**Background**

Souvenir shops and makers of small gift boxes need a hand-cranked music box movement. It is supplied bare. The buyer screws it into a wooden or clear box, or presses it on a table top, and that surface carries the sound. The player's hand drives it and sets the tempo, with no spring or battery.

The maker is a firm for small mechanisms. In house or through regular suppliers it has plastic and metal moulding, pressing, turning, gear cutting, die casting, wire and spring forming, cold heading, sintering, grinding, laser cutting, heat treatment, plating, painting, ultrasonic welding, stock fasteners and line assembly.

**Goals**

- Play the supplied arrangement of "Lightly Row" in D major: four bars of seven beats and a rest, up to three notes at once, 15 pitches from A4 (440 Hz) to A6.
- Sound each note within 15 cents of concert pitch.
- Play the tune once in 12 to 20 s at 100 to 120 handle turns a minute.
- Need no more than 1 N at the handle.
- Come to no harm, and play nothing, when the handle is turned backward.
- Last 10,000 tunes indoors.
- Show a gold-coloured frame and handle, since many boxes are clear.

**Constraints**

- 500,000 a year.
- Existing boxes take M2 screws in a triangle: two holes 28 mm apart, and a third 37.3 mm from their line, opposite its middle, on the handle side.
- Inside the box: 55 x 45 mm in plan and 25 mm high. Overall length with the handle: 85 mm.
- The handle's shaft passes through a wall up to 6 mm thick, slotted from above.
- The turning handle clears the table by at least 5 mm.
- Mass: 50 g at most.
- 10 N pressed straight down on the hanging handle leaves no lasting bend.

---

**What the tune and the box ask for**

At 120 turns a minute a 12 s tune needs at least 24 handle turns. At 100 turns a minute a 20 s tune allows 33. I take 28, which gives 14 to 16.8 s.

Two loads count: the pluck of three notes at once, and 10 N on the handle. Coordinates run with x along the crank shaft, y along the drum and z up from the table.

**From 28 hand turns to one tune**

1. **A pinned drum plucks a steel comb, and one drum turn is one tune.** The drum is 13 mm across and 14.1 mm over its pins. Its 32 beats then lie 1.38 mm apart, so a pin 0.1 mm out of place shifts its note by 7% of a beat. On a drum of half the diameter that would be 13%.

2. **A worm drives the drum.** A single-start worm of 1 mm lead turns a 28-tooth wheel. A spur pair with an 8-tooth pinion would need 224 teeth, or 71 mm across at the same module, and the plate may be only 55 mm long. Two spur stages would fit, but add a shaft and two gears.

3. **The shaft lies across the drum, 18.5 mm above the table.** The crank radius is 9 mm and the knob 5.8 mm across, so the knob passes 6.6 mm above the table. A 12 mm radius would leave 3.6 mm. From the base's edge to the start of the crank's bend there is 8.3 mm for the box wall.

**Two octaves in a short comb**

4. **There are 18 teeth for 15 pitches.** A pin that meets a ringing tooth chokes it. Three notes that repeat on the next beat therefore have two teeth each, and every low tooth gets three beats or more to die away. The pitch is 0.9 mm: 0.5 mm of tooth and 0.4 mm of slot.

5. **Thickness and weights set the notes, as well as length.** With equal thickness, two octaves double the length, from 13.1 to 26.2 mm. The base would grow to about 56 mm, over the limit. The teeth run from 13.1 to 17.6 mm instead. A plain 17.6 mm tooth would have to be about 0.16 mm thick to sound A4, so the six lowest keep a thicker weight over their last 6 mm.

6. **The comb is hardened O1 tool steel.** The top tooth, 0.37 mm thick, is lifted 0.6 mm. Its stress is 3 x 205,000 x 0.37 x 0.6 / (2 x 13.1²), about 400 MPa, and its force about 0.35 N. The blade runs into the 1.2 mm heel with a 4 mm radius.

**Turning the handle the wrong way**

7. **A ratchet sits between wheel and drum.** Forward, a pin lifts a tooth and soon slips off. Backward, it would land on top of the tooth and have to push it down more than 3 mm before it let go, at least four times the normal lift. So the wheel runs loose on the drum's pin and drives through two spring pawls and 24 saw teeth. Backward, the pawls are to ride over while the comb holds the drum.

8. **The pawls are part of the wheel.** Each arm is 0.65 mm thick and about 7.2 mm long, and bends 0.5 mm. The strain is 3 x 0.65 x 0.5 / (2 x 7.2²), or 0.9%; PA6 takes about 2% again and again. The ratchet is acetal, which slides better on nylon than on itself.

**Pins that a mould can release**

9. **The shell and its 65 pins are one steel moulding.** Pressed strip would have to be curled with its pins already on it, and their tips must still end on one circle. Plastic pins would wear on hardened steel. Four slides each form one bar of the tune, and the slides part in the rests. The outer pins of a bar stand 33.75° from the slide's pull. They lean 13.5° toward it, so 20.25° is left, inside the 22.2° slope of their sides.

**Bearings open to the sky**

10. **One zinc casting holds both fixed axes.** A folded steel frame would carry them on bent or riveted tabs, each with its own error. In the casting, the shaft slots, journal notch and pivot fork all open upward, so no side cores are needed and drum and crank are laid in from above. Cored walls of 1.1 mm save mass.

11. **The far pivot slides, then is staked.** A threaded pivot screw lies in the fork and is pushed up until the drum has 0.09 mm of end play. Then the prongs are struck into its thread. A closed lug would need a hole cored or drilled from the side, then tapped.

12. **The crank is one 2.8 mm wire of 23MnB4 with the worm cut into it.** The core is 1.7 mm, which leaves no wall for a separate worm of this size. Playing pushes the tip against a stop post. A pressed sleeve limits the return to about 0.6 mm.

**Making 500,000 a year**

- Base: zinc, hot-chamber die cast, drilled, tapped and plated gold; 1° of draft.
- Drum shell: C45 steel, metal injection moulded, plated.
- Worm wheel in PA6; drive cap, end cap and sleeve in acetal: injection moulded, with even walls.
- Crank: wire bent, then knurled and chased in one chucking, and plated.
- Knob: turned from C360 brass, plated.
- Bearing caps: pierced and blanked from DC01 strip, plated.
- Journal pin and pivot screw: cold headed from C10C.
- Comb: blanked, milled while solid, slit, hardened, then ground to pitch tooth by tooth.
- Bought: two M3 x 6 pan-head screws, ISO 7045.

**Putting it together**

1. Press the journal pin into the drive cap, and both caps into the shell.
2. Slip on the wheel, and put the pivot screw's nose into the end cap.
3. Lay the drum in notch and fork. Push the pivot up against a 0.09 mm shim at the wheel's hub, stake the fork and draw the shim.
4. Put the knob on the crank, pinch the ears and rivet the end. Press on the sleeve.
5. Grease the shaft, lay it in and stake both bearing caps.
6. Slide the comb until the top tooth lifts 0.6 mm, and tighten its screws.
7. Play the tune, and try the handle backward.

**Check against the brief**

- Tune and range: met; all 15 pitches have teeth.
- Tuning within 15 cents: to be tested. On a 0.37 mm tooth, 0.01 mm is about 46 cents, so every tooth must be sounded and trimmed.
- Tune time: met, 14 to 16.8 s, within 12 to 20 s.
- Handle force: to be tested. Three top teeth need 1.05 N x 7.05 mm = 7.4 N mm at the drum. Through 28:1, with half lost, that is 0.06 N at the knob, before bearing friction.
- Backward turning: to be tested. A pin first rests on a tooth by only about 0.1 mm. After the last note the soft A4 tooth holds the drum alone, so the pawls' drag must first be worked out against it.
- 10,000 tunes: to be tested, above all the wear of the pins.
- Gold frame and handle: met; base, bearing caps, crank and knob are plated gold.
- 500,000 a year: not costed. Worm chasing and comb tuning are the slow steps; their cycle times will settle how many machines are needed, and have yet to be worked out.
- Mounting triangle: met, 28 x 37.3 mm.
- Size: met, 47.4 x 36.5 x 21.4 mm without the handle (55 x 45 x 25 allowed) and about 76 mm long with it (85 allowed).
- Wall: met, 8.3 mm for a wall of up to 6 mm.
- Table clearance: met, over 6 mm with all play, where 5 mm is asked.
- Mass: estimated at 45 g plated; to be weighed.
- 10 N on the handle: to be tested. The moment is 278 N mm at the outer bearing and 190 N mm at the worm's end nearest the handle, which gives about 390 MPa in the core. Pressed at the knob's outer end, it is about 455 MPa, so the wire must be ordered with a yield strength above that.
- Held drum: open. Nothing limits the torque. If the drum is held, an estimated 1 N at the knob overloads the pawl arms, and 2 N the wheel's teeth. The steep faces of pawls and saw teeth must be sloped so that they slip first.

Trade-offs I accept:
- Damp nylon swells and takes up some end play and backlash. What is left of both is still to be calculated before release.
- Another tune needs new slides.

design.py (build123d, millimetres) builds the pieces and their assembly, and ends with product, the parts list, where each made piece names the folder of its shop programs. Its other words: bodies: what moves as one, the first standing still; joins: how the copies of a body hold; joints: a tree, each at 0 in the pose drawn; holds_by: the pair that keeps a setting, or hand, or load; couples: gears, screws, belts and cables; followers: pushed along until they touch; plucks: bent aside at the tip; order: each copy with the way it comes from, and how far; show: about six seconds of the product at work; teeth: the notes of a comb; set: formed after fitting; limbs: a latch, tab or flap that bends as part of its piece; yearly: how many are made in a year; spec: the ratings, loads, sizes and flows of such a product.

FILE: design.py
from functools import cache
from itertools import accumulate
from math import acos, cos, degrees, pi, radians, sin, sqrt, tan
from statistics import fmean

from build123d import *


# The crank shaft runs along x at y = 0, and the drum along y at x = 0
SHAFT_Z, DRUM_Z = 18.5, 12.8
PLAY, JOURNAL_PLAY, WHEEL_PLAY = 0.15, 0.12, 0.1  # on the diameter, before plating: crank and knob, journal notch and pivot fork, wheel on its pin
SHAFT_FLOAT, END_PLAY = 0.05, 0.03  # above and below the crank shaft, and at each thrust face of the drum
PRESS, KNURL_RISE = 0.04, 0.05  # interference of sleeve and drive cap on plain wire, and height of the knurl that bites into each
DRAFT = 1

# Base
LEFT, RIGHT, FRONT, FRONT_STEP, BACK, PLATE_H = -13, 32.4, -4.8, -2.2, 31.5, 4.7
CORNER_R, BLEND_R = 3.5, 0.4
POST_X = 11
STOP_X, STOP_Y, STOP_W, STOP_L = 19.9, 0.4, 2.5, 5
WEB_T, WEB_TOP = 1.3, 9
WALL_FRONT, WALL_BACK, WALL_TOP = -2.9, -1.1, 11.7
NOTCH_BLOCK_W, NOTCH_TOP = 4.7, 13.6
WINDOW_X, WINDOW_LEFT, WINDOW_FRONT, WINDOW_NEAR, WINDOW_STEP, WINDOW_FAR = 8.6, -10.5, -0.9, 5.8, 23.3, 28
LEDGE_H, RIM_TOP = 1.5, 5.7
RIM_BEND, RIM_W = 13, 2.6  # where the far rim swings in to the comb seat
LUG_Y, LUG_W, LUG_TOP = 26.8, 7.2, 15.2  # forked pivot lug
FORK_W, LIP_L, LIP_STOCK = 3, 3.2, 0.5  # its prongs are struck down by LIP_STOCK, into two lips that bite the pivot screw's thread
MOUNT_Y, MOUNT_SPAN, MOUNT_RIGHT, MOUNT_LEFT = 14.7, 28, 25.3, -12
MOUNT_D, MOUNT_SINK_D, BOSS_D = 2.4, 3.3, 6  # clearance for M2 screws
CORE_WALL, SEAT_ROOF, CORED_D = 1.1, 4.8, 2.1  # plate, seat and screw holes are cored
MARKS = [(29.1, 4.2, PLATE_H, 2.4), (-7.5, 29.8, RIM_TOP, 2.4), (-5.8, -2.05, WALL_TOP, 1.1), (5.8, -2.05, WALL_TOP, 1.1)]  # ejector marks: x, y, z, d
MARK_H = 0.1
STUBS, STUB_H, STUB_T = [(-8, 6, FRONT), (15.5, 28, FRONT_STEP)], 0.9, 0.15  # where gate and overflow are trimmed off: x from, x to, y
STUD_Y, STUD_D, HEAD_D, HEAD_H = 3, 1.5, 2.2, 0.7

# Bearing cap
CAP_W, CAP_L, CAP_T, CAP_HOLE_D = 3.4, 9.3, 0.7, 1.65

# Crank, knob and sleeve
SHAFT_D, THROW, BEND_R = 2.8, 9, 2.8  # the wire is as thick as the worm's crests
TIP_X, ARM_X, TIP_CHAMFER = 18.8, -26.1, 0.5
CRANK_ANGLE = 8
LEAD, WORM_START, WORM_TURNS = 1, -4, 10  # one start, right hand: playing thrusts the tip against the stop post
WORM_DEPTH, WORM_ROOT_W, ROOT_R, PRESSURE_ANGLE = 0.55, 0.35, 0.15, 20
START_W, START_GROOVE = 1, 0.05  # the round groove in which the thread starts is so wide, and so much deeper
KNOB_X, KNOB_D, KNOB_L, KNOB_CHAMFER, NECK_D, NECK_L = -34.4, 5.8, 8.8, 0.25, 4.6, 0.7
KNOB_BORE, KNOB_HOLLOW_D, KNOB_FLOOR = SHAFT_D + PLAY, 4.5, 4.5  # hollow outer end
RIVET_D, RIVET_H, KNOB_FLOAT = 3.7, 0.7, 0.15  # riveted end inside the knob
EAR_SPAN, EAR_L, EAR_T = 3.7, 1.2, 0.7
SLEEVE_X, SLEEVE_D, SLEEVE_L = 13.3, 4.6, 4.3
KNURL_L = 3.2  # the shaft is knurled under the sleeve, and the journal pin in the drive cap

# Worm wheel and ratchet
WHEEL_TEETH, MODULE, WHEEL_ANGLE = 28, LEAD / pi, 45
WHEEL_TOOTH_T, ADDENDUM = 0.46, 0.27  # straight stub teeth, thinned to clear the worm's lead
HUB_Y, GEAR_Y, DISC_Y, DISC_T, HUB_D, FLANGE_D = -1.25, -0.8, 2.9, 0.65, 3.8, 15.4
GEAR_WALL, GEAR_MARK_R, GEAR_MARK_D, GEAR_MARK_ANGLE = 1, 3, 0.9, 64
ARM_W, ARM_SLOT_W, ARM_ROOT, ARM_TIP, ARM_GAP_END = 1.6, 1, -30, 30, 57  # widths, then angles round the disc
PAWL_H, PAWL_L, PAWL_LASH = 0.8, 1.3, 0.8  # a pawl drops 0.5 behind a tooth; its lash is in degrees
RATCHET_TEETH, RATCHET_H, RATCHET_INNER_D = 24, 0.7, 10.6
PIN_D, PIN_L, PIN_Y, PIN_CHAMFER = 2, 13, -2.8, 0.2

# Drum
DRUM_D, DRUM_Y, DRUM_L, DRIVE_FLANGE_T, END_FLANGE_T = 13, 6.4, 16.8, 2.5, 2.9
BORE_D, END_BORE_D, BORE_CHAMFER = 11.8, 11.4, 0.15  # each cap fits its own end only
SPIGOT_L, CAP_WALL, CAP_HUB_D, KEY_FLAT, LEAD_IN = 3, 1.2, 4.8, 0.4, 0.3
SPIGOT_PRESS = 0.09  # each hollow spigot is so much larger than its bore
PEG_H, PEG_FOOT_D, PEG_TIP_D = 0.55, 0.8, 0.35  # the steel shell is moulded with its pins, not pressed from strip and curled
PEG_LEAN = 0.4  # a pin turns so much of the way toward its slide of the mould
PIVOT_D, PIVOT_PITCH, PIVOT_L = 4, 0.5, 5  # headless M4 x 0.5 screw, laid in the fork and staked
NOSE_D, NOSE_L, TAPER_L, DRIVER_W, DRIVER_DEPTH = 2.4, 1.5, 1, 0.6, 1  # its tapered nose and its slot

# Comb
TOOTH_PITCH, COMB_Y, COMB_TOP, COMB_T = 0.9, 6.9, 15, 1.2
SLOT_W = 0.4  # as wide as the thinnest slitting saw
COMB_TIP, COMB_END, COMB_R = 6.6, 30.9, 2
BASS_ROOT, ROOT_STEP = 24.2, 0.28
BLADE_T, RUN_OUT_R = 0.45, 4  # thickness of the teeth before tuning, and radius of cutter and tuning wheel
HEEL_L, SEAT_L = 1.7, 0.2  # so far behind the slots the heel has its full thickness, and the seat's foot begins
WEIGHTED, WEIGHT_L, WEIGHT_T = 6, 6, 0.65  # the blade thickens toward the bass edge, and these teeth keep it as a weight at the tip
SCREWS, SCREW_HOLE_D = [(27.1, 10.3), (24.2, 19.4)], 3.8  # the holes let the comb be set by 0.4 each way
SCREW_D, SCREW_PITCH, SCREW_L, SCREW_HEAD_D, SCREW_HEAD_H = 3, 0.5, 6, 5.6, 2.4  # pan head ISO 7045
SOUND_SPEED = 5.125e6  # in steel, mm/s

# The folk tune "Lightly Row" in D major, in four bars of seven beats and a rest
SEMITONES = [0, 2, 4, 5, 7, 9, 10, 12, 14, 16, 17, 19, 19, 21, 21, 22, 24, 24]  # of each tooth above A4; notes that repeat have two teeth
TUNE = [  # the teeth that each beat plucks; there is no damper film, so a low tooth has three beats or more to die away
    [(3, 10, 16), (7, 13), (5, 14), (3,), (0, 9, 15), (4, 11), (2, 6, 12)],
    [(3, 5, 10), (7, 11), (13,), (1, 8, 15), (0, 5, 16), (7, 17), (14, 16)],
    [(3, 10, 17), (7, 13), (5, 14), (3,), (0, 9, 15), (4, 11), (2, 6, 12)],
    [(3, 5, 10), (1, 8, 13), (0, 9, 16), (2, 6, 17), (3, 5, 10), (7,), (0,)],
]
BEAT, DRUM_ANGLE = 360 / 32, -27  # the last rest faces the comb

# Sizes that follow
NOTES = [440 * 2 ** (semitone / 12) for semitone in SEMITONES]
TOOTH_W = TOOTH_PITCH - SLOT_W
TRACKS = [COMB_Y + TOOTH_W / 2 + i * TOOTH_PITCH for i in range(len(NOTES))]
COMB_FAR, SEAT_TOP = TRACKS[-1] + TOOTH_W / 2, COMB_TOP - COMB_T
WEIGHT_Y, POST_TOP = COMB_Y + WEIGHTED * TOOTH_PITCH, SHAFT_Z + SHAFT_D / 2 + SHAFT_FLOAT
MOUNTS = [(MOUNT_RIGHT, MOUNT_Y - MOUNT_SPAN / 2), (MOUNT_RIGHT, MOUNT_Y + MOUNT_SPAN / 2), (MOUNT_LEFT, MOUNT_Y)]
POSTS = [(-POST_X, 0), (POST_X, 0)]
STUDS = [(x, y) for x, _ in POSTS for y in (-STUD_Y, STUD_Y)]
DRUM_END = DRUM_Y + DRUM_L
PIVOT_Y, PIVOT_ROOT_D = DRUM_END + END_FLANGE_T + END_PLAY, PIVOT_D - PIVOT_PITCH
PIN_END, PIN_KNURL = PIN_Y + PIN_L, 3 * PIN_CHAMFER + KNURL_L / 2
RIVET_X = KNOB_X - KNOB_FLOOR - KNOB_FLOAT
BLANK_END = RIVET_X - RIVET_H * (RIVET_D / SHAFT_D) ** 2 - TIP_CHAMFER
UP, DOWN = (Align.CENTER, Align.CENTER, Align.MIN), (Align.CENTER, Align.CENTER, Align.MAX)


def root_x(y):
    """The slanted line on which the teeth spring from the heel."""
    return BASS_ROOT - ROOT_STEP * (y - TRACKS[0]) / TOOTH_PITCH


def seat_x(y):
    return root_x(y) + SEAT_L


def run_out(height):
    """The length over which the cutter's or wheel's arc rises so high."""
    return sqrt(height * (2 * RUN_OUT_R - height))


def blade_t(y):
    return BLADE_T + (WEIGHT_T - BLADE_T) * max(WEIGHT_Y - y, 0) / (WEIGHT_Y - COMB_Y)


def tooth_root(i):
    """A tooth is as long as the slots beside it."""
    return fmean(root_x(y) for y in TRACKS[:-1][max(i - 1, 0):i + 1])


def flat(i, t):
    """The stretch over which a tooth is ground to thickness t. Its arc begins before the slots end, where the stress is highest."""
    start = COMB_TIP + WEIGHT_L + run_out(blade_t(TRACKS[i]) - t) if i < WEIGHTED else COMB_TIP - 1
    return start, tooth_root(i) - 0.6 * run_out(t)


@cache
def tooth_t(i):
    """The thickness at which a tooth, a cantilever with its run-outs and its weight, sounds its note."""
    t, shape, y = BLADE_T / 2, [1] * 1000, TRACKS[i]
    dx = (tooth_root(i) + HEEL_L - COMB_TIP) / len(shape)
    for _ in range(12):  # the tooth's inertia bends it into the shape in which it rings
        start, end = flat(i, t)
        thick = [t + RUN_OUT_R - sqrt(RUN_OUT_R**2 - max(min(start - x, run_out(blade_t(y) - t)), x - end, 0) ** 2)
                 for x in (COMB_TIP + k * dx for k in range(len(shape)))]
        moments = accumulate(accumulate(h * z / shape[0] for h, z in zip(thick, shape)))
        shape = list(accumulate(accumulate([12 * m / h**3 for m, h in zip(moments, thick)][::-1])))[::-1]
        t *= (2 * pi * NOTES[i] * dx**2 * shape[0] ** 0.5 / SOUND_SPEED) ** (2 / 3)
    return t


def lean(height):
    return height * tan(radians(DRAFT))


def polar(r, angle):
    return r * cos(radians(angle)), r * sin(radians(angle))


def rounded(corners, z=0):
    """A level outline through (x, y, radius) corners."""
    with BuildSketch() as outline:
        Polygon(*[(x, y) for x, y, _ in corners], align=None)
        for x, y, r in corners:
            if r:
                fillet(outline.vertices().sort_by_distance((x, y, 0))[0], r)
    return Pos(0, 0, z) * outline.sketch


def block(x0, x1, y0, y1, z=0, r=0):
    return rounded([(x0, y0, r), (x1, y0, r), (x1, y1, r), (x0, y1, r)], z)


def drafted(outline, top, slope=DRAFT, blend=0):
    """An outline raised to a height, with draft all round and a blend at its top edge."""
    foot = outline.center().Z
    with BuildPart() as prism:
        extrude(outline, amount=top - foot, dir=(0, 0, 1))
        draft([f for f in prism.faces() if abs(f.normal_at().Z) < 0.5], Plane.XY.offset(foot), slope)
        if blend:
            fillet(prism.faces().sort_by(Axis.Z)[-1].edges(), blend)
    return prism.part


def turned(profile):
    """A solid of revolution about z through (radius, z) points."""
    with BuildPart() as solid:
        with BuildSketch(Plane.XZ):
            Polygon(*profile, align=None)
        revolve(axis=Axis.Z)
    return solid.part


def rings(builder, z, inner, outer):
    """The circular edges at one height, between two radii."""
    return [e for e in builder.edges().filter_by(GeomType.CIRCLE) if abs(e.arc_center.Z - z) < 0.01 and inner < e.radius < outer]


def base_cores():
    """The hollows under the plate, the front rail and the comb seat"""
    w = CORE_WALL
    with BuildPart() as cores:
        near, far, right = WINDOW_NEAR - w, WINDOW_STEP + w, RIGHT - w
        plate = rounded([(POST_X - w, FRONT_STEP + w, 0.6), (right, FRONT_STEP + w, CORNER_R - w), (right, BACK - w, CORNER_R - w),
                         (RIM_BEND + w, BACK - w, 0.6), (RIM_BEND + w, far, 0.6), (seat_x(far) + 1.3 * w, far, 2),
                         (seat_x(near) + 1.3 * w, near, 2), (POST_X - w, near, 0.6)])
        for outline in (plate, block(-POST_X, POST_X, FRONT + w, WINDOW_FRONT - w, r=0.6), block(LEFT + w, w - POST_X, FRONT_STEP + w, near, r=0.6)):
            add(drafted(outline, PLATE_H - w, 3 * DRAFT, BLEND_R))
        with Locations(*MOUNTS):
            Cone(MOUNT_D / 2 + w, MOUNT_D / 2 + w + 2 * lean(PLATE_H), PLATE_H, align=UP, mode=Mode.SUBTRACT)
        near, far, right = COMB_Y + w, COMB_FAR - w, COMB_END - w + lean(SEAT_TOP)
        seat = rounded([(seat_x(near) + 1.4 * w, near, 1), (right, near, 1), (right, far, 1), (seat_x(far) + 1.4 * w, far, 1)])
        add(drafted(seat, SEAT_TOP - SEAT_ROOF, 2 * DRAFT, BLEND_R))
    return cores.part


def make_stud_head():
    with BuildPart() as head:
        Cylinder(HEAD_D / 2, HEAD_H, align=UP)
        fillet(head.edges().sort_by(Axis.Z)[-1], HEAD_H - 0.05)
    return head.part


def make_base_casting():
    inset, post_r, rim_end = lean(PLATE_H) + 0.05, -LEFT - POST_X, seat_x(COMB_FAR) + RIM_W
    plate = [(LEFT, FRONT, post_r), (-LEFT, FRONT, post_r), (-LEFT, FRONT_STEP, 0.5), (RIGHT, FRONT_STEP, CORNER_R),
             (RIGHT, BACK, CORNER_R), (LEFT, BACK, CORNER_R)]
    rim = [(LEFT + inset, WINDOW_FAR - 1.5, 0), (WINDOW_X, COMB_FAR - 2, 0), (rim_end, COMB_FAR - 2, 0), (rim_end, COMB_FAR + RIM_W, 1.5),
           (RIM_BEND + RIM_W, COMB_FAR + RIM_W, 1.5), (RIM_BEND + RIM_W, BACK - inset, 3), (LEFT + inset, BACK - inset, CORNER_R - inset)]
    window = [(-WINDOW_X, WINDOW_FRONT, 0.5), (WINDOW_X, WINDOW_FRONT, 0.5), (WINDOW_X, WINDOW_NEAR, 1.5), (seat_x(WINDOW_NEAR), WINDOW_NEAR, 1),
              (seat_x(WINDOW_STEP), WINDOW_STEP, 0.5), (RIM_BEND, WINDOW_STEP, 1.5), (RIM_BEND, WINDOW_FAR, 2.5),
              (WINDOW_LEFT, WINDOW_FAR, 1.5), (WINDOW_LEFT, WINDOW_NEAR, 0.5), (-WINDOW_X, WINDOW_NEAR, 1)]
    with BuildSketch() as post:
        SlotOverall(-2 * FRONT, 2 * post_r, rotation=90)
    with BuildPart() as base:
        add(drafted(rounded(plate), PLATE_H))
        # comb seat, front wall and the web to the stop post, with blends at their feet
        add(drafted(block(RIM_BEND + RIM_W, COMB_END + lean(SEAT_TOP), COMB_Y - inset, COMB_FAR + inset, PLATE_H, COMB_R), SEAT_TOP))
        add(drafted(block(-POST_X, POST_X, WALL_FRONT, WALL_BACK, PLATE_H), WALL_TOP))
        add(drafted(block(POST_X, STOP_X, STOP_Y - WEB_T / 2, STOP_Y + WEB_T / 2, PLATE_H), WEB_TOP))
        plate_top = base.faces().filter_by(Plane.XY).sort_by(Axis.Z)[1]
        fillet([e for foot in plate_top.inner_wires() for e in foot.edges()], BLEND_R)
        rise = lean(WALL_TOP - PLATE_H)
        add(drafted(block(-NOTCH_BLOCK_W / 2, NOTCH_BLOCK_W / 2, WALL_FRONT + rise, WALL_BACK - rise, WALL_TOP), NOTCH_TOP, blend=BLEND_R))
        add(drafted(rounded(rim, PLATE_H), RIM_TOP))
        # the window under drum and comb trims wall, seat and far rim
        add(drafted(rounded(window), COMB_TOP, -2 * DRAFT), mode=Mode.SUBTRACT)
        add(drafted(block(LEFT + 1, -WINDOW_X - 0.1, 0, WINDOW_FAR + 1), LEDGE_H))
        with Locations(MOUNTS[-1]):
            Cone(BOSS_D / 2, BOSS_D / 2 - lean(PLATE_H), PLATE_H, align=UP)
        add(drafted(block(-LUG_W / 2, LUG_W / 2, LUG_Y, BACK - 0.2, r=1), LUG_TOP + LIP_STOCK, blend=BLEND_R))
        # bearing posts with their studs, and stop post
        with Locations(*POSTS):
            add(drafted(post.sketch, POST_TOP))
        with Locations(*[(x, y, POST_TOP) for x, y in STUDS]):
            Cylinder(STUD_D / 2, CAP_T + make_stud_head().volume / (pi * STUD_D**2 / 4), align=UP)
        stop = block(STOP_X - STOP_W / 2, STOP_X + STOP_W / 2, STOP_Y - STOP_L / 2, STOP_Y + STOP_L / 2, PLATE_H, 1.1)
        add(drafted(stop, POST_TOP, 0.8 * DRAFT, BLEND_R))
        # open bearings: shaft slots, journal notch and pivot fork, each with the height of its floor
        for floor, along, width, corner, reach in [((0, 0, SHAFT_Z - SHAFT_D / 2 - SHAFT_FLOAT), (1, 0, 0), SHAFT_D + PLAY, SHAFT_D / 2, -LEFT),
                                                   ((0, WALL_FRONT, DRUM_Z - PIN_D / 2), (0, 1, 0), PIN_D + JOURNAL_PLAY, BLEND_R, -WALL_FRONT),
                                                   ((0, BACK, DRUM_Z - PIVOT_D / 2), (0, 1, 0), PIVOT_D + JOURNAL_PLAY, PIVOT_D / 2, BACK - LUG_Y)]:
            with BuildSketch(Plane(floor, x_dir=(0, 0, 1), z_dir=along)):
                RectangleRounded(3 * width, width, corner, align=(Align.MIN, Align.CENTER))
            extrude(amount=reach, both=True, mode=Mode.SUBTRACT)
        add(base_cores(), mode=Mode.SUBTRACT)
        with Locations(*MOUNTS):
            add(turned([(0, 0), (MOUNT_D / 2, 0), (MOUNT_D / 2 + 2 * lean(PLATE_H), PLATE_H - LEAD_IN), (MOUNT_SINK_D / 2, PLATE_H), (0, PLATE_H)]),
                mode=Mode.SUBTRACT)
        with Locations(*[(x, y, SEAT_TOP) for x, y in SCREWS]):
            Cone(CORED_D / 2 - 2 * lean(SEAT_ROOF), CORED_D / 2, SEAT_ROOF, align=DOWN, mode=Mode.SUBTRACT)
        for x, y, z, d in MARKS:
            with Locations((x, y, z)):
                Cylinder(d / 2, MARK_H, align=UP)
        for x0, x1, y in STUBS:
            add(drafted(block(x0, x1, y - STUB_T, y + STUB_T), STUB_H, 2 * DRAFT))
    return base.part


def make_base(staked=True):
    with BuildPart() as base:
        add(make_base_casting())
        with Locations(*[(x, y, SEAT_TOP) for x, y in SCREWS]):
            Cylinder(SCREW_D / 2, SEAT_ROOF + BLEND_R, align=DOWN, mode=Mode.SUBTRACT)
        if staked:
            split(bisect_by=Plane.XY.offset(POST_TOP + CAP_T), keep=Keep.BOTTOM)
            with Locations(*[(x, y, POST_TOP + CAP_T) for x, y in STUDS]):
                add(make_stud_head())
            with Locations((0, BACK, LUG_TOP)):
                Box(LUG_W, 2 * (BACK - LUG_Y), 2 * LIP_STOCK, align=UP, mode=Mode.SUBTRACT)
            with BuildSketch(Plane((0, (LUG_Y + BACK) / 2, DRUM_Z), x_dir=(1, 0, 0), z_dir=(0, -1, 0))):  # the fork's lips
                Rectangle(PIVOT_D + 1, LUG_TOP - DRUM_Z, align=(Align.CENTER, Align.MIN))
                Circle(PIVOT_D / 2, mode=Mode.SUBTRACT)
                Rectangle(FORK_W, LUG_W, mode=Mode.SUBTRACT)
            extrude(amount=LIP_L / 2, both=True)
    return base.part


def make_bearing_cap():
    with BuildPart() as cap:
        with BuildSketch():
            SlotOverall(CAP_L, CAP_W, rotation=90)
            with Locations((0, -STUD_Y), (0, STUD_Y)):
                Circle(CAP_HOLE_D / 2, mode=Mode.SUBTRACT)
        extrude(amount=CAP_T)
    return cap.part


def make_crank(riveted=True):
    """The shaft lies along z, and the arm along x."""
    r = SHAFT_D / 2
    mouth = WORM_ROOT_W / 2 + (WORM_DEPTH + 0.1) * tan(radians(PRESSURE_ANGLE))
    with BuildSketch(Plane.XZ) as groove:
        Polygon((r - WORM_DEPTH, -WORM_ROOT_W / 2), (r + 0.1, -mouth), (r + 0.1, mouth), (r - WORM_DEPTH, WORM_ROOT_W / 2), align=None)
        fillet(groove.vertices().group_by(Axis.X)[0], ROOT_R)
    with BuildPart() as one_turn:
        sweep(groove.sketch, Edge.make_helix(LEAD, LEAD, r), is_frenet=True)
    with BuildPart() as crank:
        with BuildLine():
            FilletPolyline((0, 0, TIP_X), (0, 0, ARM_X), (THROW, 0, ARM_X), (THROW, 0, RIVET_X if riveted else BLANK_END), radius=BEND_R)
        with BuildSketch(Plane.XY.offset(TIP_X)):
            Circle(r)
        sweep()
        ends = crank.edges().sort_by(Axis.Z)
        chamfer(ends[-1] if riveted else [ends[0], ends[-1]], TIP_CHAMFER)
        for turn in range(WORM_TURNS):
            add(Pos(0, 0, WORM_START + turn * LEAD) * one_turn.part, mode=Mode.SUBTRACT)
        with BuildSketch(Plane.XZ), Locations((r - WORM_DEPTH - START_GROOVE, WORM_START + WORM_TURNS * LEAD)):
            SlotOverall(2 * START_W, START_W, align=(Align.MIN, Align.CENTER))
        revolve(axis=Axis.Z, mode=Mode.SUBTRACT)
        if riveted:  # the knob spins between two pinched ears and the riveted end
            with Locations((THROW, 0, KNOB_X + KNOB_FLOAT)):
                Box(EAR_SPAN, EAR_T, EAR_L, align=UP)
            with Locations((THROW, 0, RIVET_X)):
                Cylinder(RIVET_D / 2, RIVET_H, align=DOWN)
    return crank.part

def make_knob():
    with BuildPart() as knob:
        Cylinder(NECK_D / 2, NECK_L, align=DOWN)
        with Locations((0, 0, -NECK_L)):
            Cylinder(KNOB_D / 2, KNOB_L - NECK_L, align=DOWN)
        rims = knob.edges().filter_by(GeomType.CIRCLE)
        chamfer([*rims.group_by(SortBy.RADIUS)[-1], rims.sort_by(Axis.Z)[-1]], KNOB_CHAMFER)
        Hole(KNOB_BORE / 2)
        with Locations((0, 0, -KNOB_FLOOR)):
            Cylinder(KNOB_HOLLOW_D / 2, KNOB_L, align=DOWN, mode=Mode.SUBTRACT)
    return knob.part


def make_sleeve():
    bore, r = (SHAFT_D - PRESS) / 2, SLEEVE_D / 2
    return turned([(bore + LEAD_IN, 0), (r, 0), (r - lean(SLEEVE_L), SLEEVE_L), (bore, SLEEVE_L), (bore, LEAD_IN)])


def wheel_tooth():
    pitch_r = MODULE * WHEEL_TEETH / 2
    base_r, tip_r, foot_r = pitch_r * cos(radians(PRESSURE_ANGLE)), pitch_r + ADDENDUM, pitch_r - 2 * MODULE

    def involute(r):
        return degrees(tan(acos(base_r / r)) - acos(base_r / r))

    flank = [polar(r, degrees(WHEEL_TOOTH_T / 2 / pitch_r) + involute(pitch_r) - involute(r)) for r in (base_r, pitch_r, tip_r)]
    with BuildSketch() as tooth:
        with BuildLine():
            Polyline((foot_r, 0), (foot_r, flank[0][1]), flank[0])
            ThreePointArc(*flank)
            Line(flank[2], (flank[2][0], 0))
            mirror(about=Plane.XZ)
        make_face()
    return tooth.sketch


def wheel_core():
    """The ring-shaped hollow behind the gear"""
    inner, outer, depth = HUB_D / 2, MODULE * WHEEL_TEETH / 2 - MODULE - GEAR_WALL, DISC_Y - GEAR_Y - GEAR_WALL
    with BuildPart() as core:
        add(turned([(inner, 0), (outer, 0), (outer - 2 * lean(depth), depth), (inner + 2 * lean(depth), depth)]))
        fillet(rings(core, depth, 0, outer), BLEND_R)
    return core.part


def ramp(inner, outer, length, height):
    """A saw tooth on a face, with its steep side on the x axis."""
    with BuildPart() as wedge:
        with BuildSketch(Plane.YZ.offset(inner)):
            Polygon((0, 0), (length, 0), (0, height), align=None)
        extrude(amount=outer - inner, dir=(1, 0, 0))
    return wedge.part


def make_worm_wheel():
    """The pawl disc lies on z = 0, with the gear above and the pawls below."""
    rim = FLANGE_D / 2
    slot_r = rim - ARM_W - ARM_SLOT_W / 2
    with BuildLine() as slot:
        CenterArc((0, 0), slot_r, ARM_ROOT, ARM_TIP - ARM_ROOT + 10)
    with BuildPart() as wheel:
        with BuildSketch():
            Circle(rim)
            with PolarLocations(0, 2):  # two slots free the spring arms
                SlotArc(slot.edge(), ARM_SLOT_W, mode=Mode.SUBTRACT)
                Polygon(polar(slot_r, ARM_TIP), polar(rim + 1, ARM_TIP), polar(rim + 1, ARM_GAP_END), polar(slot_r, ARM_TIP + 14),
                        align=None, mode=Mode.SUBTRACT)
        extrude(amount=DISC_T)
        with BuildSketch():
            Circle(MODULE * (WHEEL_TEETH / 2 - 1.25))
            with PolarLocations(0, WHEEL_TEETH, 90 - WHEEL_ANGLE):  # a tooth stands under the worm
                add(wheel_tooth())
        extrude(amount=DISC_Y - GEAR_Y)
        with Locations((0, 0, DISC_Y - GEAR_Y)), PolarLocations(GEAR_MARK_R, 2, GEAR_MARK_ANGLE):  # ejector marks
            Cylinder(GEAR_MARK_D / 2, MARK_H, align=UP)
        Cylinder(HUB_D / 2, DISC_Y - HUB_Y, align=UP)
        Hole((PIN_D + WHEEL_PLAY) / 2)
        add(wheel_core(), mode=Mode.SUBTRACT)
        with PolarLocations(0, 2, ARM_TIP):
            add(Rot(180, 0, 0) * ramp(rim - ARM_W + 0.1, rim - 0.2, PAWL_L, PAWL_H))
    return wheel.part


def key_flat():
    """The flat in the drum's bore by which the drive cap turns it"""
    x, length = BORE_D / 2 - KEY_FLAT, DRUM_L - SPIGOT_L
    with BuildPart() as flat:
        with BuildSketch(Plane.XZ):
            Polygon((x, 0), (x - lean(length), -length), (DRUM_D / 2, -length), (DRUM_D / 2, 0), align=None)
        extrude(amount=DRUM_D / 2, both=True)
        Cylinder((BORE_D + DRUM_D) / 4, length, align=DOWN, mode=Mode.INTERSECT)
    return flat.part


def spigot(bore):
    """The hollow plug of a cap, above z = 0."""
    r = (bore + SPIGOT_PRESS) / 2
    return turned([(r, 0), (r, SPIGOT_L - LEAD_IN), (r - LEAD_IN, SPIGOT_L), (r - CAP_WALL, SPIGOT_L), (r - CAP_WALL - 2 * lean(SPIGOT_L), 0)])


def make_drive_cap():
    """The flange's back lies on z = 0, with the ratchet above and the spigot below."""
    rim, ring, hub = FLANGE_D / 2, RATCHET_INNER_D / 2, CAP_HUB_D / 2
    top, thrust, end = DRIVE_FLANGE_T + RATCHET_H, DRUM_Y - DISC_Y - END_PLAY, PIN_END - DRUM_Y
    with BuildPart() as cap:
        Cylinder(rim, DRIVE_FLANGE_T, align=UP)
        with Locations((0, 0, DRIVE_FLANGE_T)), PolarLocations(0, RATCHET_TEETH, WHEEL_ANGLE + ARM_TIP + PAWL_LASH - DRUM_ANGLE):
            add(ramp(ring - 0.5, rim, 2 * pi * rim / RATCHET_TEETH, RATCHET_H))
        add(turned([(0, 0), (rim, 0), (rim - lean(top), top), (ring, top), (ring - lean(top), CAP_WALL), (0, CAP_WALL)]), mode=Mode.INTERSECT)
        add(Rot(180, 0, 0) * spigot(BORE_D))
        add(key_flat(), mode=Mode.SUBTRACT)
        # the hub grips the journal pin, which is pressed in flush from behind, and bears on the wheel
        add(turned([(0, -end), (hub - lean(end), -end), (hub, 0), (HUB_D / 2 + lean(thrust), CAP_WALL), (HUB_D / 2, thrust), (0, thrust)]))
        fillet(rings(cap, CAP_WALL, 0, rim) + rings(cap, 0, 0, BORE_D / 2 - CAP_WALL), BLEND_R)
        Hole((PIN_D - PRESS) / 2)
        chamfer(rings(cap, -end, 0, PIN_D / 2), PIN_CHAMFER)
    return cap.part


def make_end_cap():
    """The flange's front lies on z = 0, with the spigot above and the pivot's tapered seat below."""
    rim, hub, hole, t = FLANGE_D / 2, CAP_HUB_D / 2 + LEAD_IN, (NOSE_D + PLAY) / 2, END_FLANGE_T
    taper = TAPER_L * (PIVOT_ROOT_D - NOSE_D - PLAY) / (PIVOT_ROOT_D - NOSE_D)
    with BuildPart() as cap:
        Cone(rim - lean(t), rim, t, align=DOWN)
        fillet(cap.edges().sort_by(Axis.Z)[0], BLEND_R)
        add(spigot(END_BORE_D))
        add(turned([(hub, -t), (rim - CAP_WALL, -t), (rim - CAP_WALL - 2 * lean(t), -CAP_WALL), (hub + 2 * lean(t), -CAP_WALL)]), mode=Mode.SUBTRACT)
        fillet(rings(cap, -CAP_WALL, 0, rim) + rings(cap, 0, 0, END_BORE_D / 2 - CAP_WALL), BLEND_R)
        add(turned([(0, -t), (PIVOT_ROOT_D / 2, -t), (hole, taper - t), (hole, 0), (0, 0)]), mode=Mode.SUBTRACT)
    return cap.part


def make_drum_shell():
    """The drive end lies on z = 0, with the shell below. Each bar of the tune fills one quarter."""
    r, bore, end_bore, c = DRUM_D / 2, BORE_D / 2, END_BORE_D / 2, BORE_CHAMFER
    taper, sunk, over = (PEG_FOOT_D - PEG_TIP_D) / PEG_H / 2, 0.2, 0.1
    pegs = [Rot(0, 0, -90 * bar - BEAT * beat) * Pos(r + PEG_H, 0, DRUM_Y - TRACKS[tooth]) * Rot(0, 0, PEG_LEAN * BEAT * beat) * Rot(0, 90, 0) * Pos(0, 0, over)
            for bar, beats in enumerate(TUNE) for beat, chord in enumerate(beats, -3) for tooth in chord]
    with BuildPart() as shell:
        add(turned([(bore + c, 0), (bore, -2 * c), (bore, -SPIGOT_L), (end_bore, SPIGOT_L - DRUM_L), (end_bore, 2 * c - DRUM_L), (end_bore + c, -DRUM_L),
                    (r, -DRUM_L), (r, 0)]))
        add(key_flat())
        with Locations(*pegs):
            Cone(PEG_FOOT_D / 2 + taper * sunk, PEG_TIP_D / 2 - taper * over, sunk + PEG_H + over, align=DOWN)
        Cylinder(r + PEG_H, 3 * DRUM_L, mode=Mode.INTERSECT)  # all tips lie on one circle, however a pin leans
    return shell.part


def pivot_profile(d):
    """The taper's large end lies on z = 0, with the nose above."""
    root, nose, tip = PIVOT_ROOT_D / 2, NOSE_D / 2, TAPER_L + NOSE_L
    return [(0, -PIVOT_L), (d / 2, -PIVOT_L), (d / 2, -PIVOT_PITCH), (root, -PIVOT_PITCH), (root, 0), (nose, TAPER_L), (nose, tip - LEAD_IN),
            (nose - LEAD_IN, tip), (0, tip)]


def make_pivot_screw():
    with BuildPart() as screw:
        add(turned(pivot_profile(PIVOT_D)))
        with Locations((0, 0, -PIVOT_L)):
            Box(2 * PIVOT_D, DRIVER_W, DRIVER_DEPTH, align=UP, mode=Mode.SUBTRACT)
    return screw.part


def comb_outline():
    return [(COMB_TIP, COMB_Y, 0), (COMB_END, COMB_Y, COMB_R), (COMB_END, COMB_FAR, COMB_R), (COMB_TIP, COMB_FAR, 0)]


def blade_edge():
    """The line along which the milled blade begins its arc into the heel, from the bass side, as (x, y, z)."""
    return [Vector(root_x(y) + HEEL_L - run_out(COMB_T - blade_t(y)), y, -blade_t(y)) for y in (COMB_Y, WEIGHT_Y, COMB_FAR)]


def scoop(x0, x1, y, t):
    """The section that cutter or wheel takes from the underside: flat from x0 to x1, with its radius at both ends."""
    with BuildSketch(Plane.XZ.offset(-y)) as section:
        with Locations(((x0 + x1) / 2, -t - RUN_OUT_R)):
            SlotCenterToCenter(x1 - x0, 2 * RUN_OUT_R)
    return section.sketch


def make_comb():
    """The top lies on z = 0. Each tooth is drawn at its worked-out thickness; on the tuning grinder it is sounded and trimmed to its note."""
    bass, knee, treble = blade_edge()
    with BuildPart() as comb:
        extrude(rounded(comb_outline()), amount=COMB_T, dir=(0, 0, -1))
        with Locations(*SCREWS):
            Hole(SCREW_HOLE_D / 2)
        for side in (bass, treble):  # the blade, up to the slanted heel
            extrude(scoop(0, knee.X, knee.Y, BLADE_T), amount=(side - knee).length + 1, dir=side - knee, mode=Mode.SUBTRACT)
        for i, y in enumerate(TRACKS):  # the tuning cuts
            extrude(scoop(*flat(i, tooth_t(i)), y, tooth_t(i)), amount=TOOTH_PITCH / 2, both=True, mode=Mode.SUBTRACT)
        with BuildSketch():
            for y in TRACKS[:-1]:
                with Locations((COMB_TIP, y + TOOTH_PITCH / 2)):
                    Rectangle(root_x(y) - COMB_TIP, SLOT_W, align=(Align.MIN, Align.CENTER))
        extrude(amount=-COMB_T, mode=Mode.SUBTRACT)
    return comb.part


def make_comb_screw():
    with BuildPart() as recess:
        for turn in (30, 120):
            Box(SCREW_HEAD_D, 0.8, SCREW_HEAD_H, rotation=(0, 0, turn), align=UP)
        Cone(0.1, 1.7, SCREW_HEAD_H, align=UP, mode=Mode.INTERSECT)
    with BuildPart() as screw:
        Cylinder(SCREW_HEAD_D / 2, SCREW_HEAD_H, align=UP)
        with Locations((0, 0, SCREW_HEAD_H)):
            Sphere(5, align=DOWN, mode=Mode.INTERSECT)
        fillet(screw.edges().filter_by(GeomType.CIRCLE).group_by(SortBy.LENGTH)[-1].sort_by(Axis.Z)[-1], 0.8)
        Cylinder(SCREW_D / 2, SCREW_L, align=DOWN)
        add(Pos(0, 0, 0.5) * recess.part, mode=Mode.SUBTRACT)
    return screw.part


def pin_profile():
    """The inner end lies on z = 0. The knurl is drawn plain, over its crests"""
    r, c, crest, start, end = PIN_D / 2, PIN_CHAMFER, PIN_D / 2 + KNURL_RISE, PIN_KNURL - KNURL_L / 2, PIN_KNURL + KNURL_L / 2
    return [(0, 0), (r - c, 0), (r, c), (r, start - c), (crest, start), (crest, end), (r, end + c), (r, PIN_L - c), (r - c, PIN_L), (0, PIN_L)]


def make_journal_pin():
    return turned(pin_profile())


def on_shaft(x=0, throw=0):
    return Pos(x, 0, SHAFT_Z) * Rot(CRANK_ANGLE, 0, 0) * Rot(0, 90, 0) * Pos(throw, 0, 0)


def on_drum(y, angle=0):
    return Pos(0, y, DRUM_Z) * Rot(90, 0, 0) * Rot(0, 0, angle + CRANK_ANGLE / WHEEL_TEETH)


def pawl(name, side):
    """A spring arm of the wheel, which bends away from the ratchet about its root."""
    x, y = polar((FLANGE_D - ARM_W) / 2, ARM_ROOT)
    root = on_drum(DISC_Y, WHEEL_ANGLE + 90 * (1 - side)) * Pos(x, y, DISC_T / 2)
    corners = [(FLANGE_D / 2 - ARM_W - ARM_SLOT_W + 0.1, y + 0.4, -1), (FLANGE_D, polar(FLANGE_D / 2, ARM_TIP + 3)[1], 1)]
    return {"name": name, "of": "Worm wheel-1", "box": sorted([side * v for v in corner] for corner in corners),
            "at": list(root.position), "axis": list(root.x_axis.direction), "range": [0, 6]}


if __name__ == "__main__":
    bearing_cap, comb_screw = make_bearing_cap(), make_comb_screw()
    assembly = Compound(children=[
        Location() * make_base(),  # Base-1
        *[Pos(x, y, POST_TOP) * bearing_cap for x, y in POSTS],  # Bearing cap
        on_shaft() * make_crank(),  # Crank-1
        on_shaft(KNOB_X, THROW) * make_knob(),  # Knob-1
        on_shaft(SLEEVE_X) * make_sleeve(),  # Sleeve-1
        on_drum(DISC_Y, WHEEL_ANGLE) * make_worm_wheel(),  # Worm wheel-1
        on_drum(PIN_END) * make_journal_pin(),  # Journal pin-1
        on_drum(DRUM_Y, DRUM_ANGLE) * make_drive_cap(),  # Drive cap-1
        on_drum(DRUM_Y, DRUM_ANGLE) * make_drum_shell(),  # Drum shell-1
        on_drum(DRUM_END) * make_end_cap(),  # End cap-1
        on_drum(PIVOT_Y) * make_pivot_screw(),  # Pivot screw-1
        Pos(0, 0, COMB_TOP) * make_comb(),  # Comb-1
        *[Pos(x, y, COMB_TOP) * comb_screw for x, y in SCREWS],  # Comb screw
    ])

HALF_TUNE, CLICK = 180 * WHEEL_TEETH, 360 / RATCHET_TEETH
product = {
    "name": "Hand-crank music box movement",
    "yearly": 500000,
    "pieces": {
        "Base": {"folder": "base", "material": "zinc", "finish": "gold", "set": True, "threads": [
            {"male": False, "d": SCREW_D, "pitch": SCREW_PITCH, "from": [x, y, SEAT_TOP], "to": [x, y, SEAT_TOP - SEAT_ROOF]} for x, y in SCREWS]},
        "Bearing cap": {"folder": "bearing_cap", "material": "steel DC01", "finish": "gold"},
        "Crank": {"folder": "crank", "material": "bolt steel 23MnB4", "finish": "gold", "set": True},
        "Knob": {"folder": "knob", "material": "brass C360", "finish": "gold"},
        "Sleeve": {"folder": "sleeve", "material": "acetal (POM)", "finish": "#ffcc00 plastic"},
        "Worm wheel": {"folder": "worm_wheel", "material": "PA6", "finish": "#fbb000 plastic"},
        "Journal pin": {"folder": "journal_pin", "material": "cold-heading steel C10C", "finish": "nickel"},
        "Drive cap": {"folder": "drive_cap", "material": "acetal (POM)", "finish": "#fbb000 plastic"},
        "Drum shell": {"folder": "drum_shell", "material": "steel C45", "finish": "gold"},
        "End cap": {"folder": "end_cap", "material": "acetal (POM)", "finish": "#fbb000 plastic"},
        "Pivot screw": {"folder": "pivot_screw", "material": "cold-heading steel C10C", "finish": "gold"},
        "Comb": {"folder": "comb", "material": "tool steel O1", "finish": "dark grey steel"},
        "Comb screw": {"bought": "ISO7045 M3x6", "finish": "chrome"},
    },
    "bodies": {"frame": ["Base-1"], "crank": ["Crank-1", "Sleeve-1"], "knob": ["Knob-1"], "wheel": ["Worm wheel-1"],
               "drum": ["Drum shell-1", "Drive cap-1", "End cap-1", "Journal pin-1"]},
    "joins": [["Base-1", "Bearing cap-1", "stake"], ["Base-1", "Bearing cap-2", "stake"], ["Base-1", "Pivot screw-1", "stake"],
              ["Sleeve-1", "Crank-1", "press"], ["Journal pin-1", "Drive cap-1", "press"], ["Drive cap-1", "Drum shell-1", "press"],
              ["End cap-1", "Drum shell-1", "press"]],
    "joints": [
        {"name": "crank", "type": "hinge", "on": "frame", "moves": "crank", "at": [0, 0, SHAFT_Z], "axis": [1, 0, 0], "holds_by": "hand"},
        {"name": "knob", "type": "hinge", "on": "crank", "moves": "knob", "at": list(on_shaft(KNOB_X - KNOB_FLOOR / 2, THROW).position), "axis": [1, 0, 0]},
        {"name": "wheel", "type": "hinge", "on": "frame", "moves": "wheel", "at": [0, WALL_BACK, DRUM_Z], "axis": [0, -1, 0]},
        # the drum runs in the frame's notch and on its pivot screw, and the wheel slips on the drum's pin only while the crank turns backward
        {"name": "ratchet", "type": "hinge", "on": "wheel", "moves": "drum", "at": [0, DRUM_Y, DRUM_Z], "axis": [0, -1, 0],
         "holds_by": ["Worm wheel-1", "Drive cap-1"]},
    ],
    # worm and bearings run in grease, which is no piece
    "couples": [{"follows": "wheel", "drive": "crank", "ratio": 1 / WHEEL_TEETH, "between": ["Worm wheel-1", "Crank-1"]}],
    "limbs": [pawl("pawl 1", 1), pawl("pawl 2", -1)],
    "followers": [{"joint": joint, "between": [joint, "Drive cap-1"], "toward": -1} for joint in ("pawl 1", "pawl 2")],
    "plucks": [["Comb-1", "Drum shell-1"]],
    "teeth": [{"note_hz": hz, "root": [tooth_root(i), y, COMB_TOP - tooth_t(i) / 2], "tip": [COMB_TIP, y, COMB_TOP - tooth_t(i) / 2]}
              for i, (hz, y) in enumerate(zip(NOTES, TRACKS))],
    "order": [
        {"put": ["Base-1"]},
        {"group": "drum", "steps": [
            {"put": ["Drive cap-1"]},
            {"put": ["Journal pin-1"], "from": [0, 1, 0], "travel": 15},
            {"put": ["Drum shell-1"], "from": [0, 1, 0], "travel": 6},
            {"put": ["End cap-1"], "from": [0, 1, 0], "travel": 6},
            {"put": ["Worm wheel-1"], "from": [0, -1, 0], "travel": 10},
            {"put": ["Pivot screw-1"], "from": [0, 1, 0], "travel": 5}]},
        # laid in notch and fork; the pivot screw is pushed up against a 0.09 shim at the wheel's hub, and the fork is staked on it
        {"put": ["@drum"], "from": [0, 0, 1], "travel": 20},
        {"group": "crank", "steps": [
            {"put": ["Crank-1"]},
            {"put": ["Knob-1"], "from": [-1, 0, 0], "travel": 10},
            {"put": ["Sleeve-1"], "from": [1, 0, 0], "travel": 8}]},  # by a hollow punch that stops on the shaft's tip
        {"put": ["@crank"], "from": [0, 0, 1], "travel": 20},
        {"put": ["Bearing cap-1", "Bearing cap-2"], "from": [0, 0, 1], "travel": 5},
        {"put": ["Comb-1"], "from": [0, 0, 1], "travel": 10},  # slid until the pins lift the top tooth by 0.6, then screwed tight
        {"put": ["Comb screw-1", "Comb screw-2"], "from": [0, 0, 1], "travel": 10},
    ],
    "show": [{"move": {"crank": HALF_TUNE}, "seconds": 6, "steady": True},
             {"move": {"crank": HALF_TUNE - CLICK * WHEEL_TEETH, "ratchet": CLICK}, "seconds": 1}],
    "spec": {"size": [76, 36, 21],
             "work": [{"drive": "crank", "by": "finger", "out": "wheel", "travel": 360 / WHEEL_TEETH, "newtons": 13}],  # twice the fullest chord, in N mm
             "loads": [{"joint": "crank", "newtons": 2}, {"on": "Knob-1", "newtons": 10, "way": [0, 0, -1]}]},
}
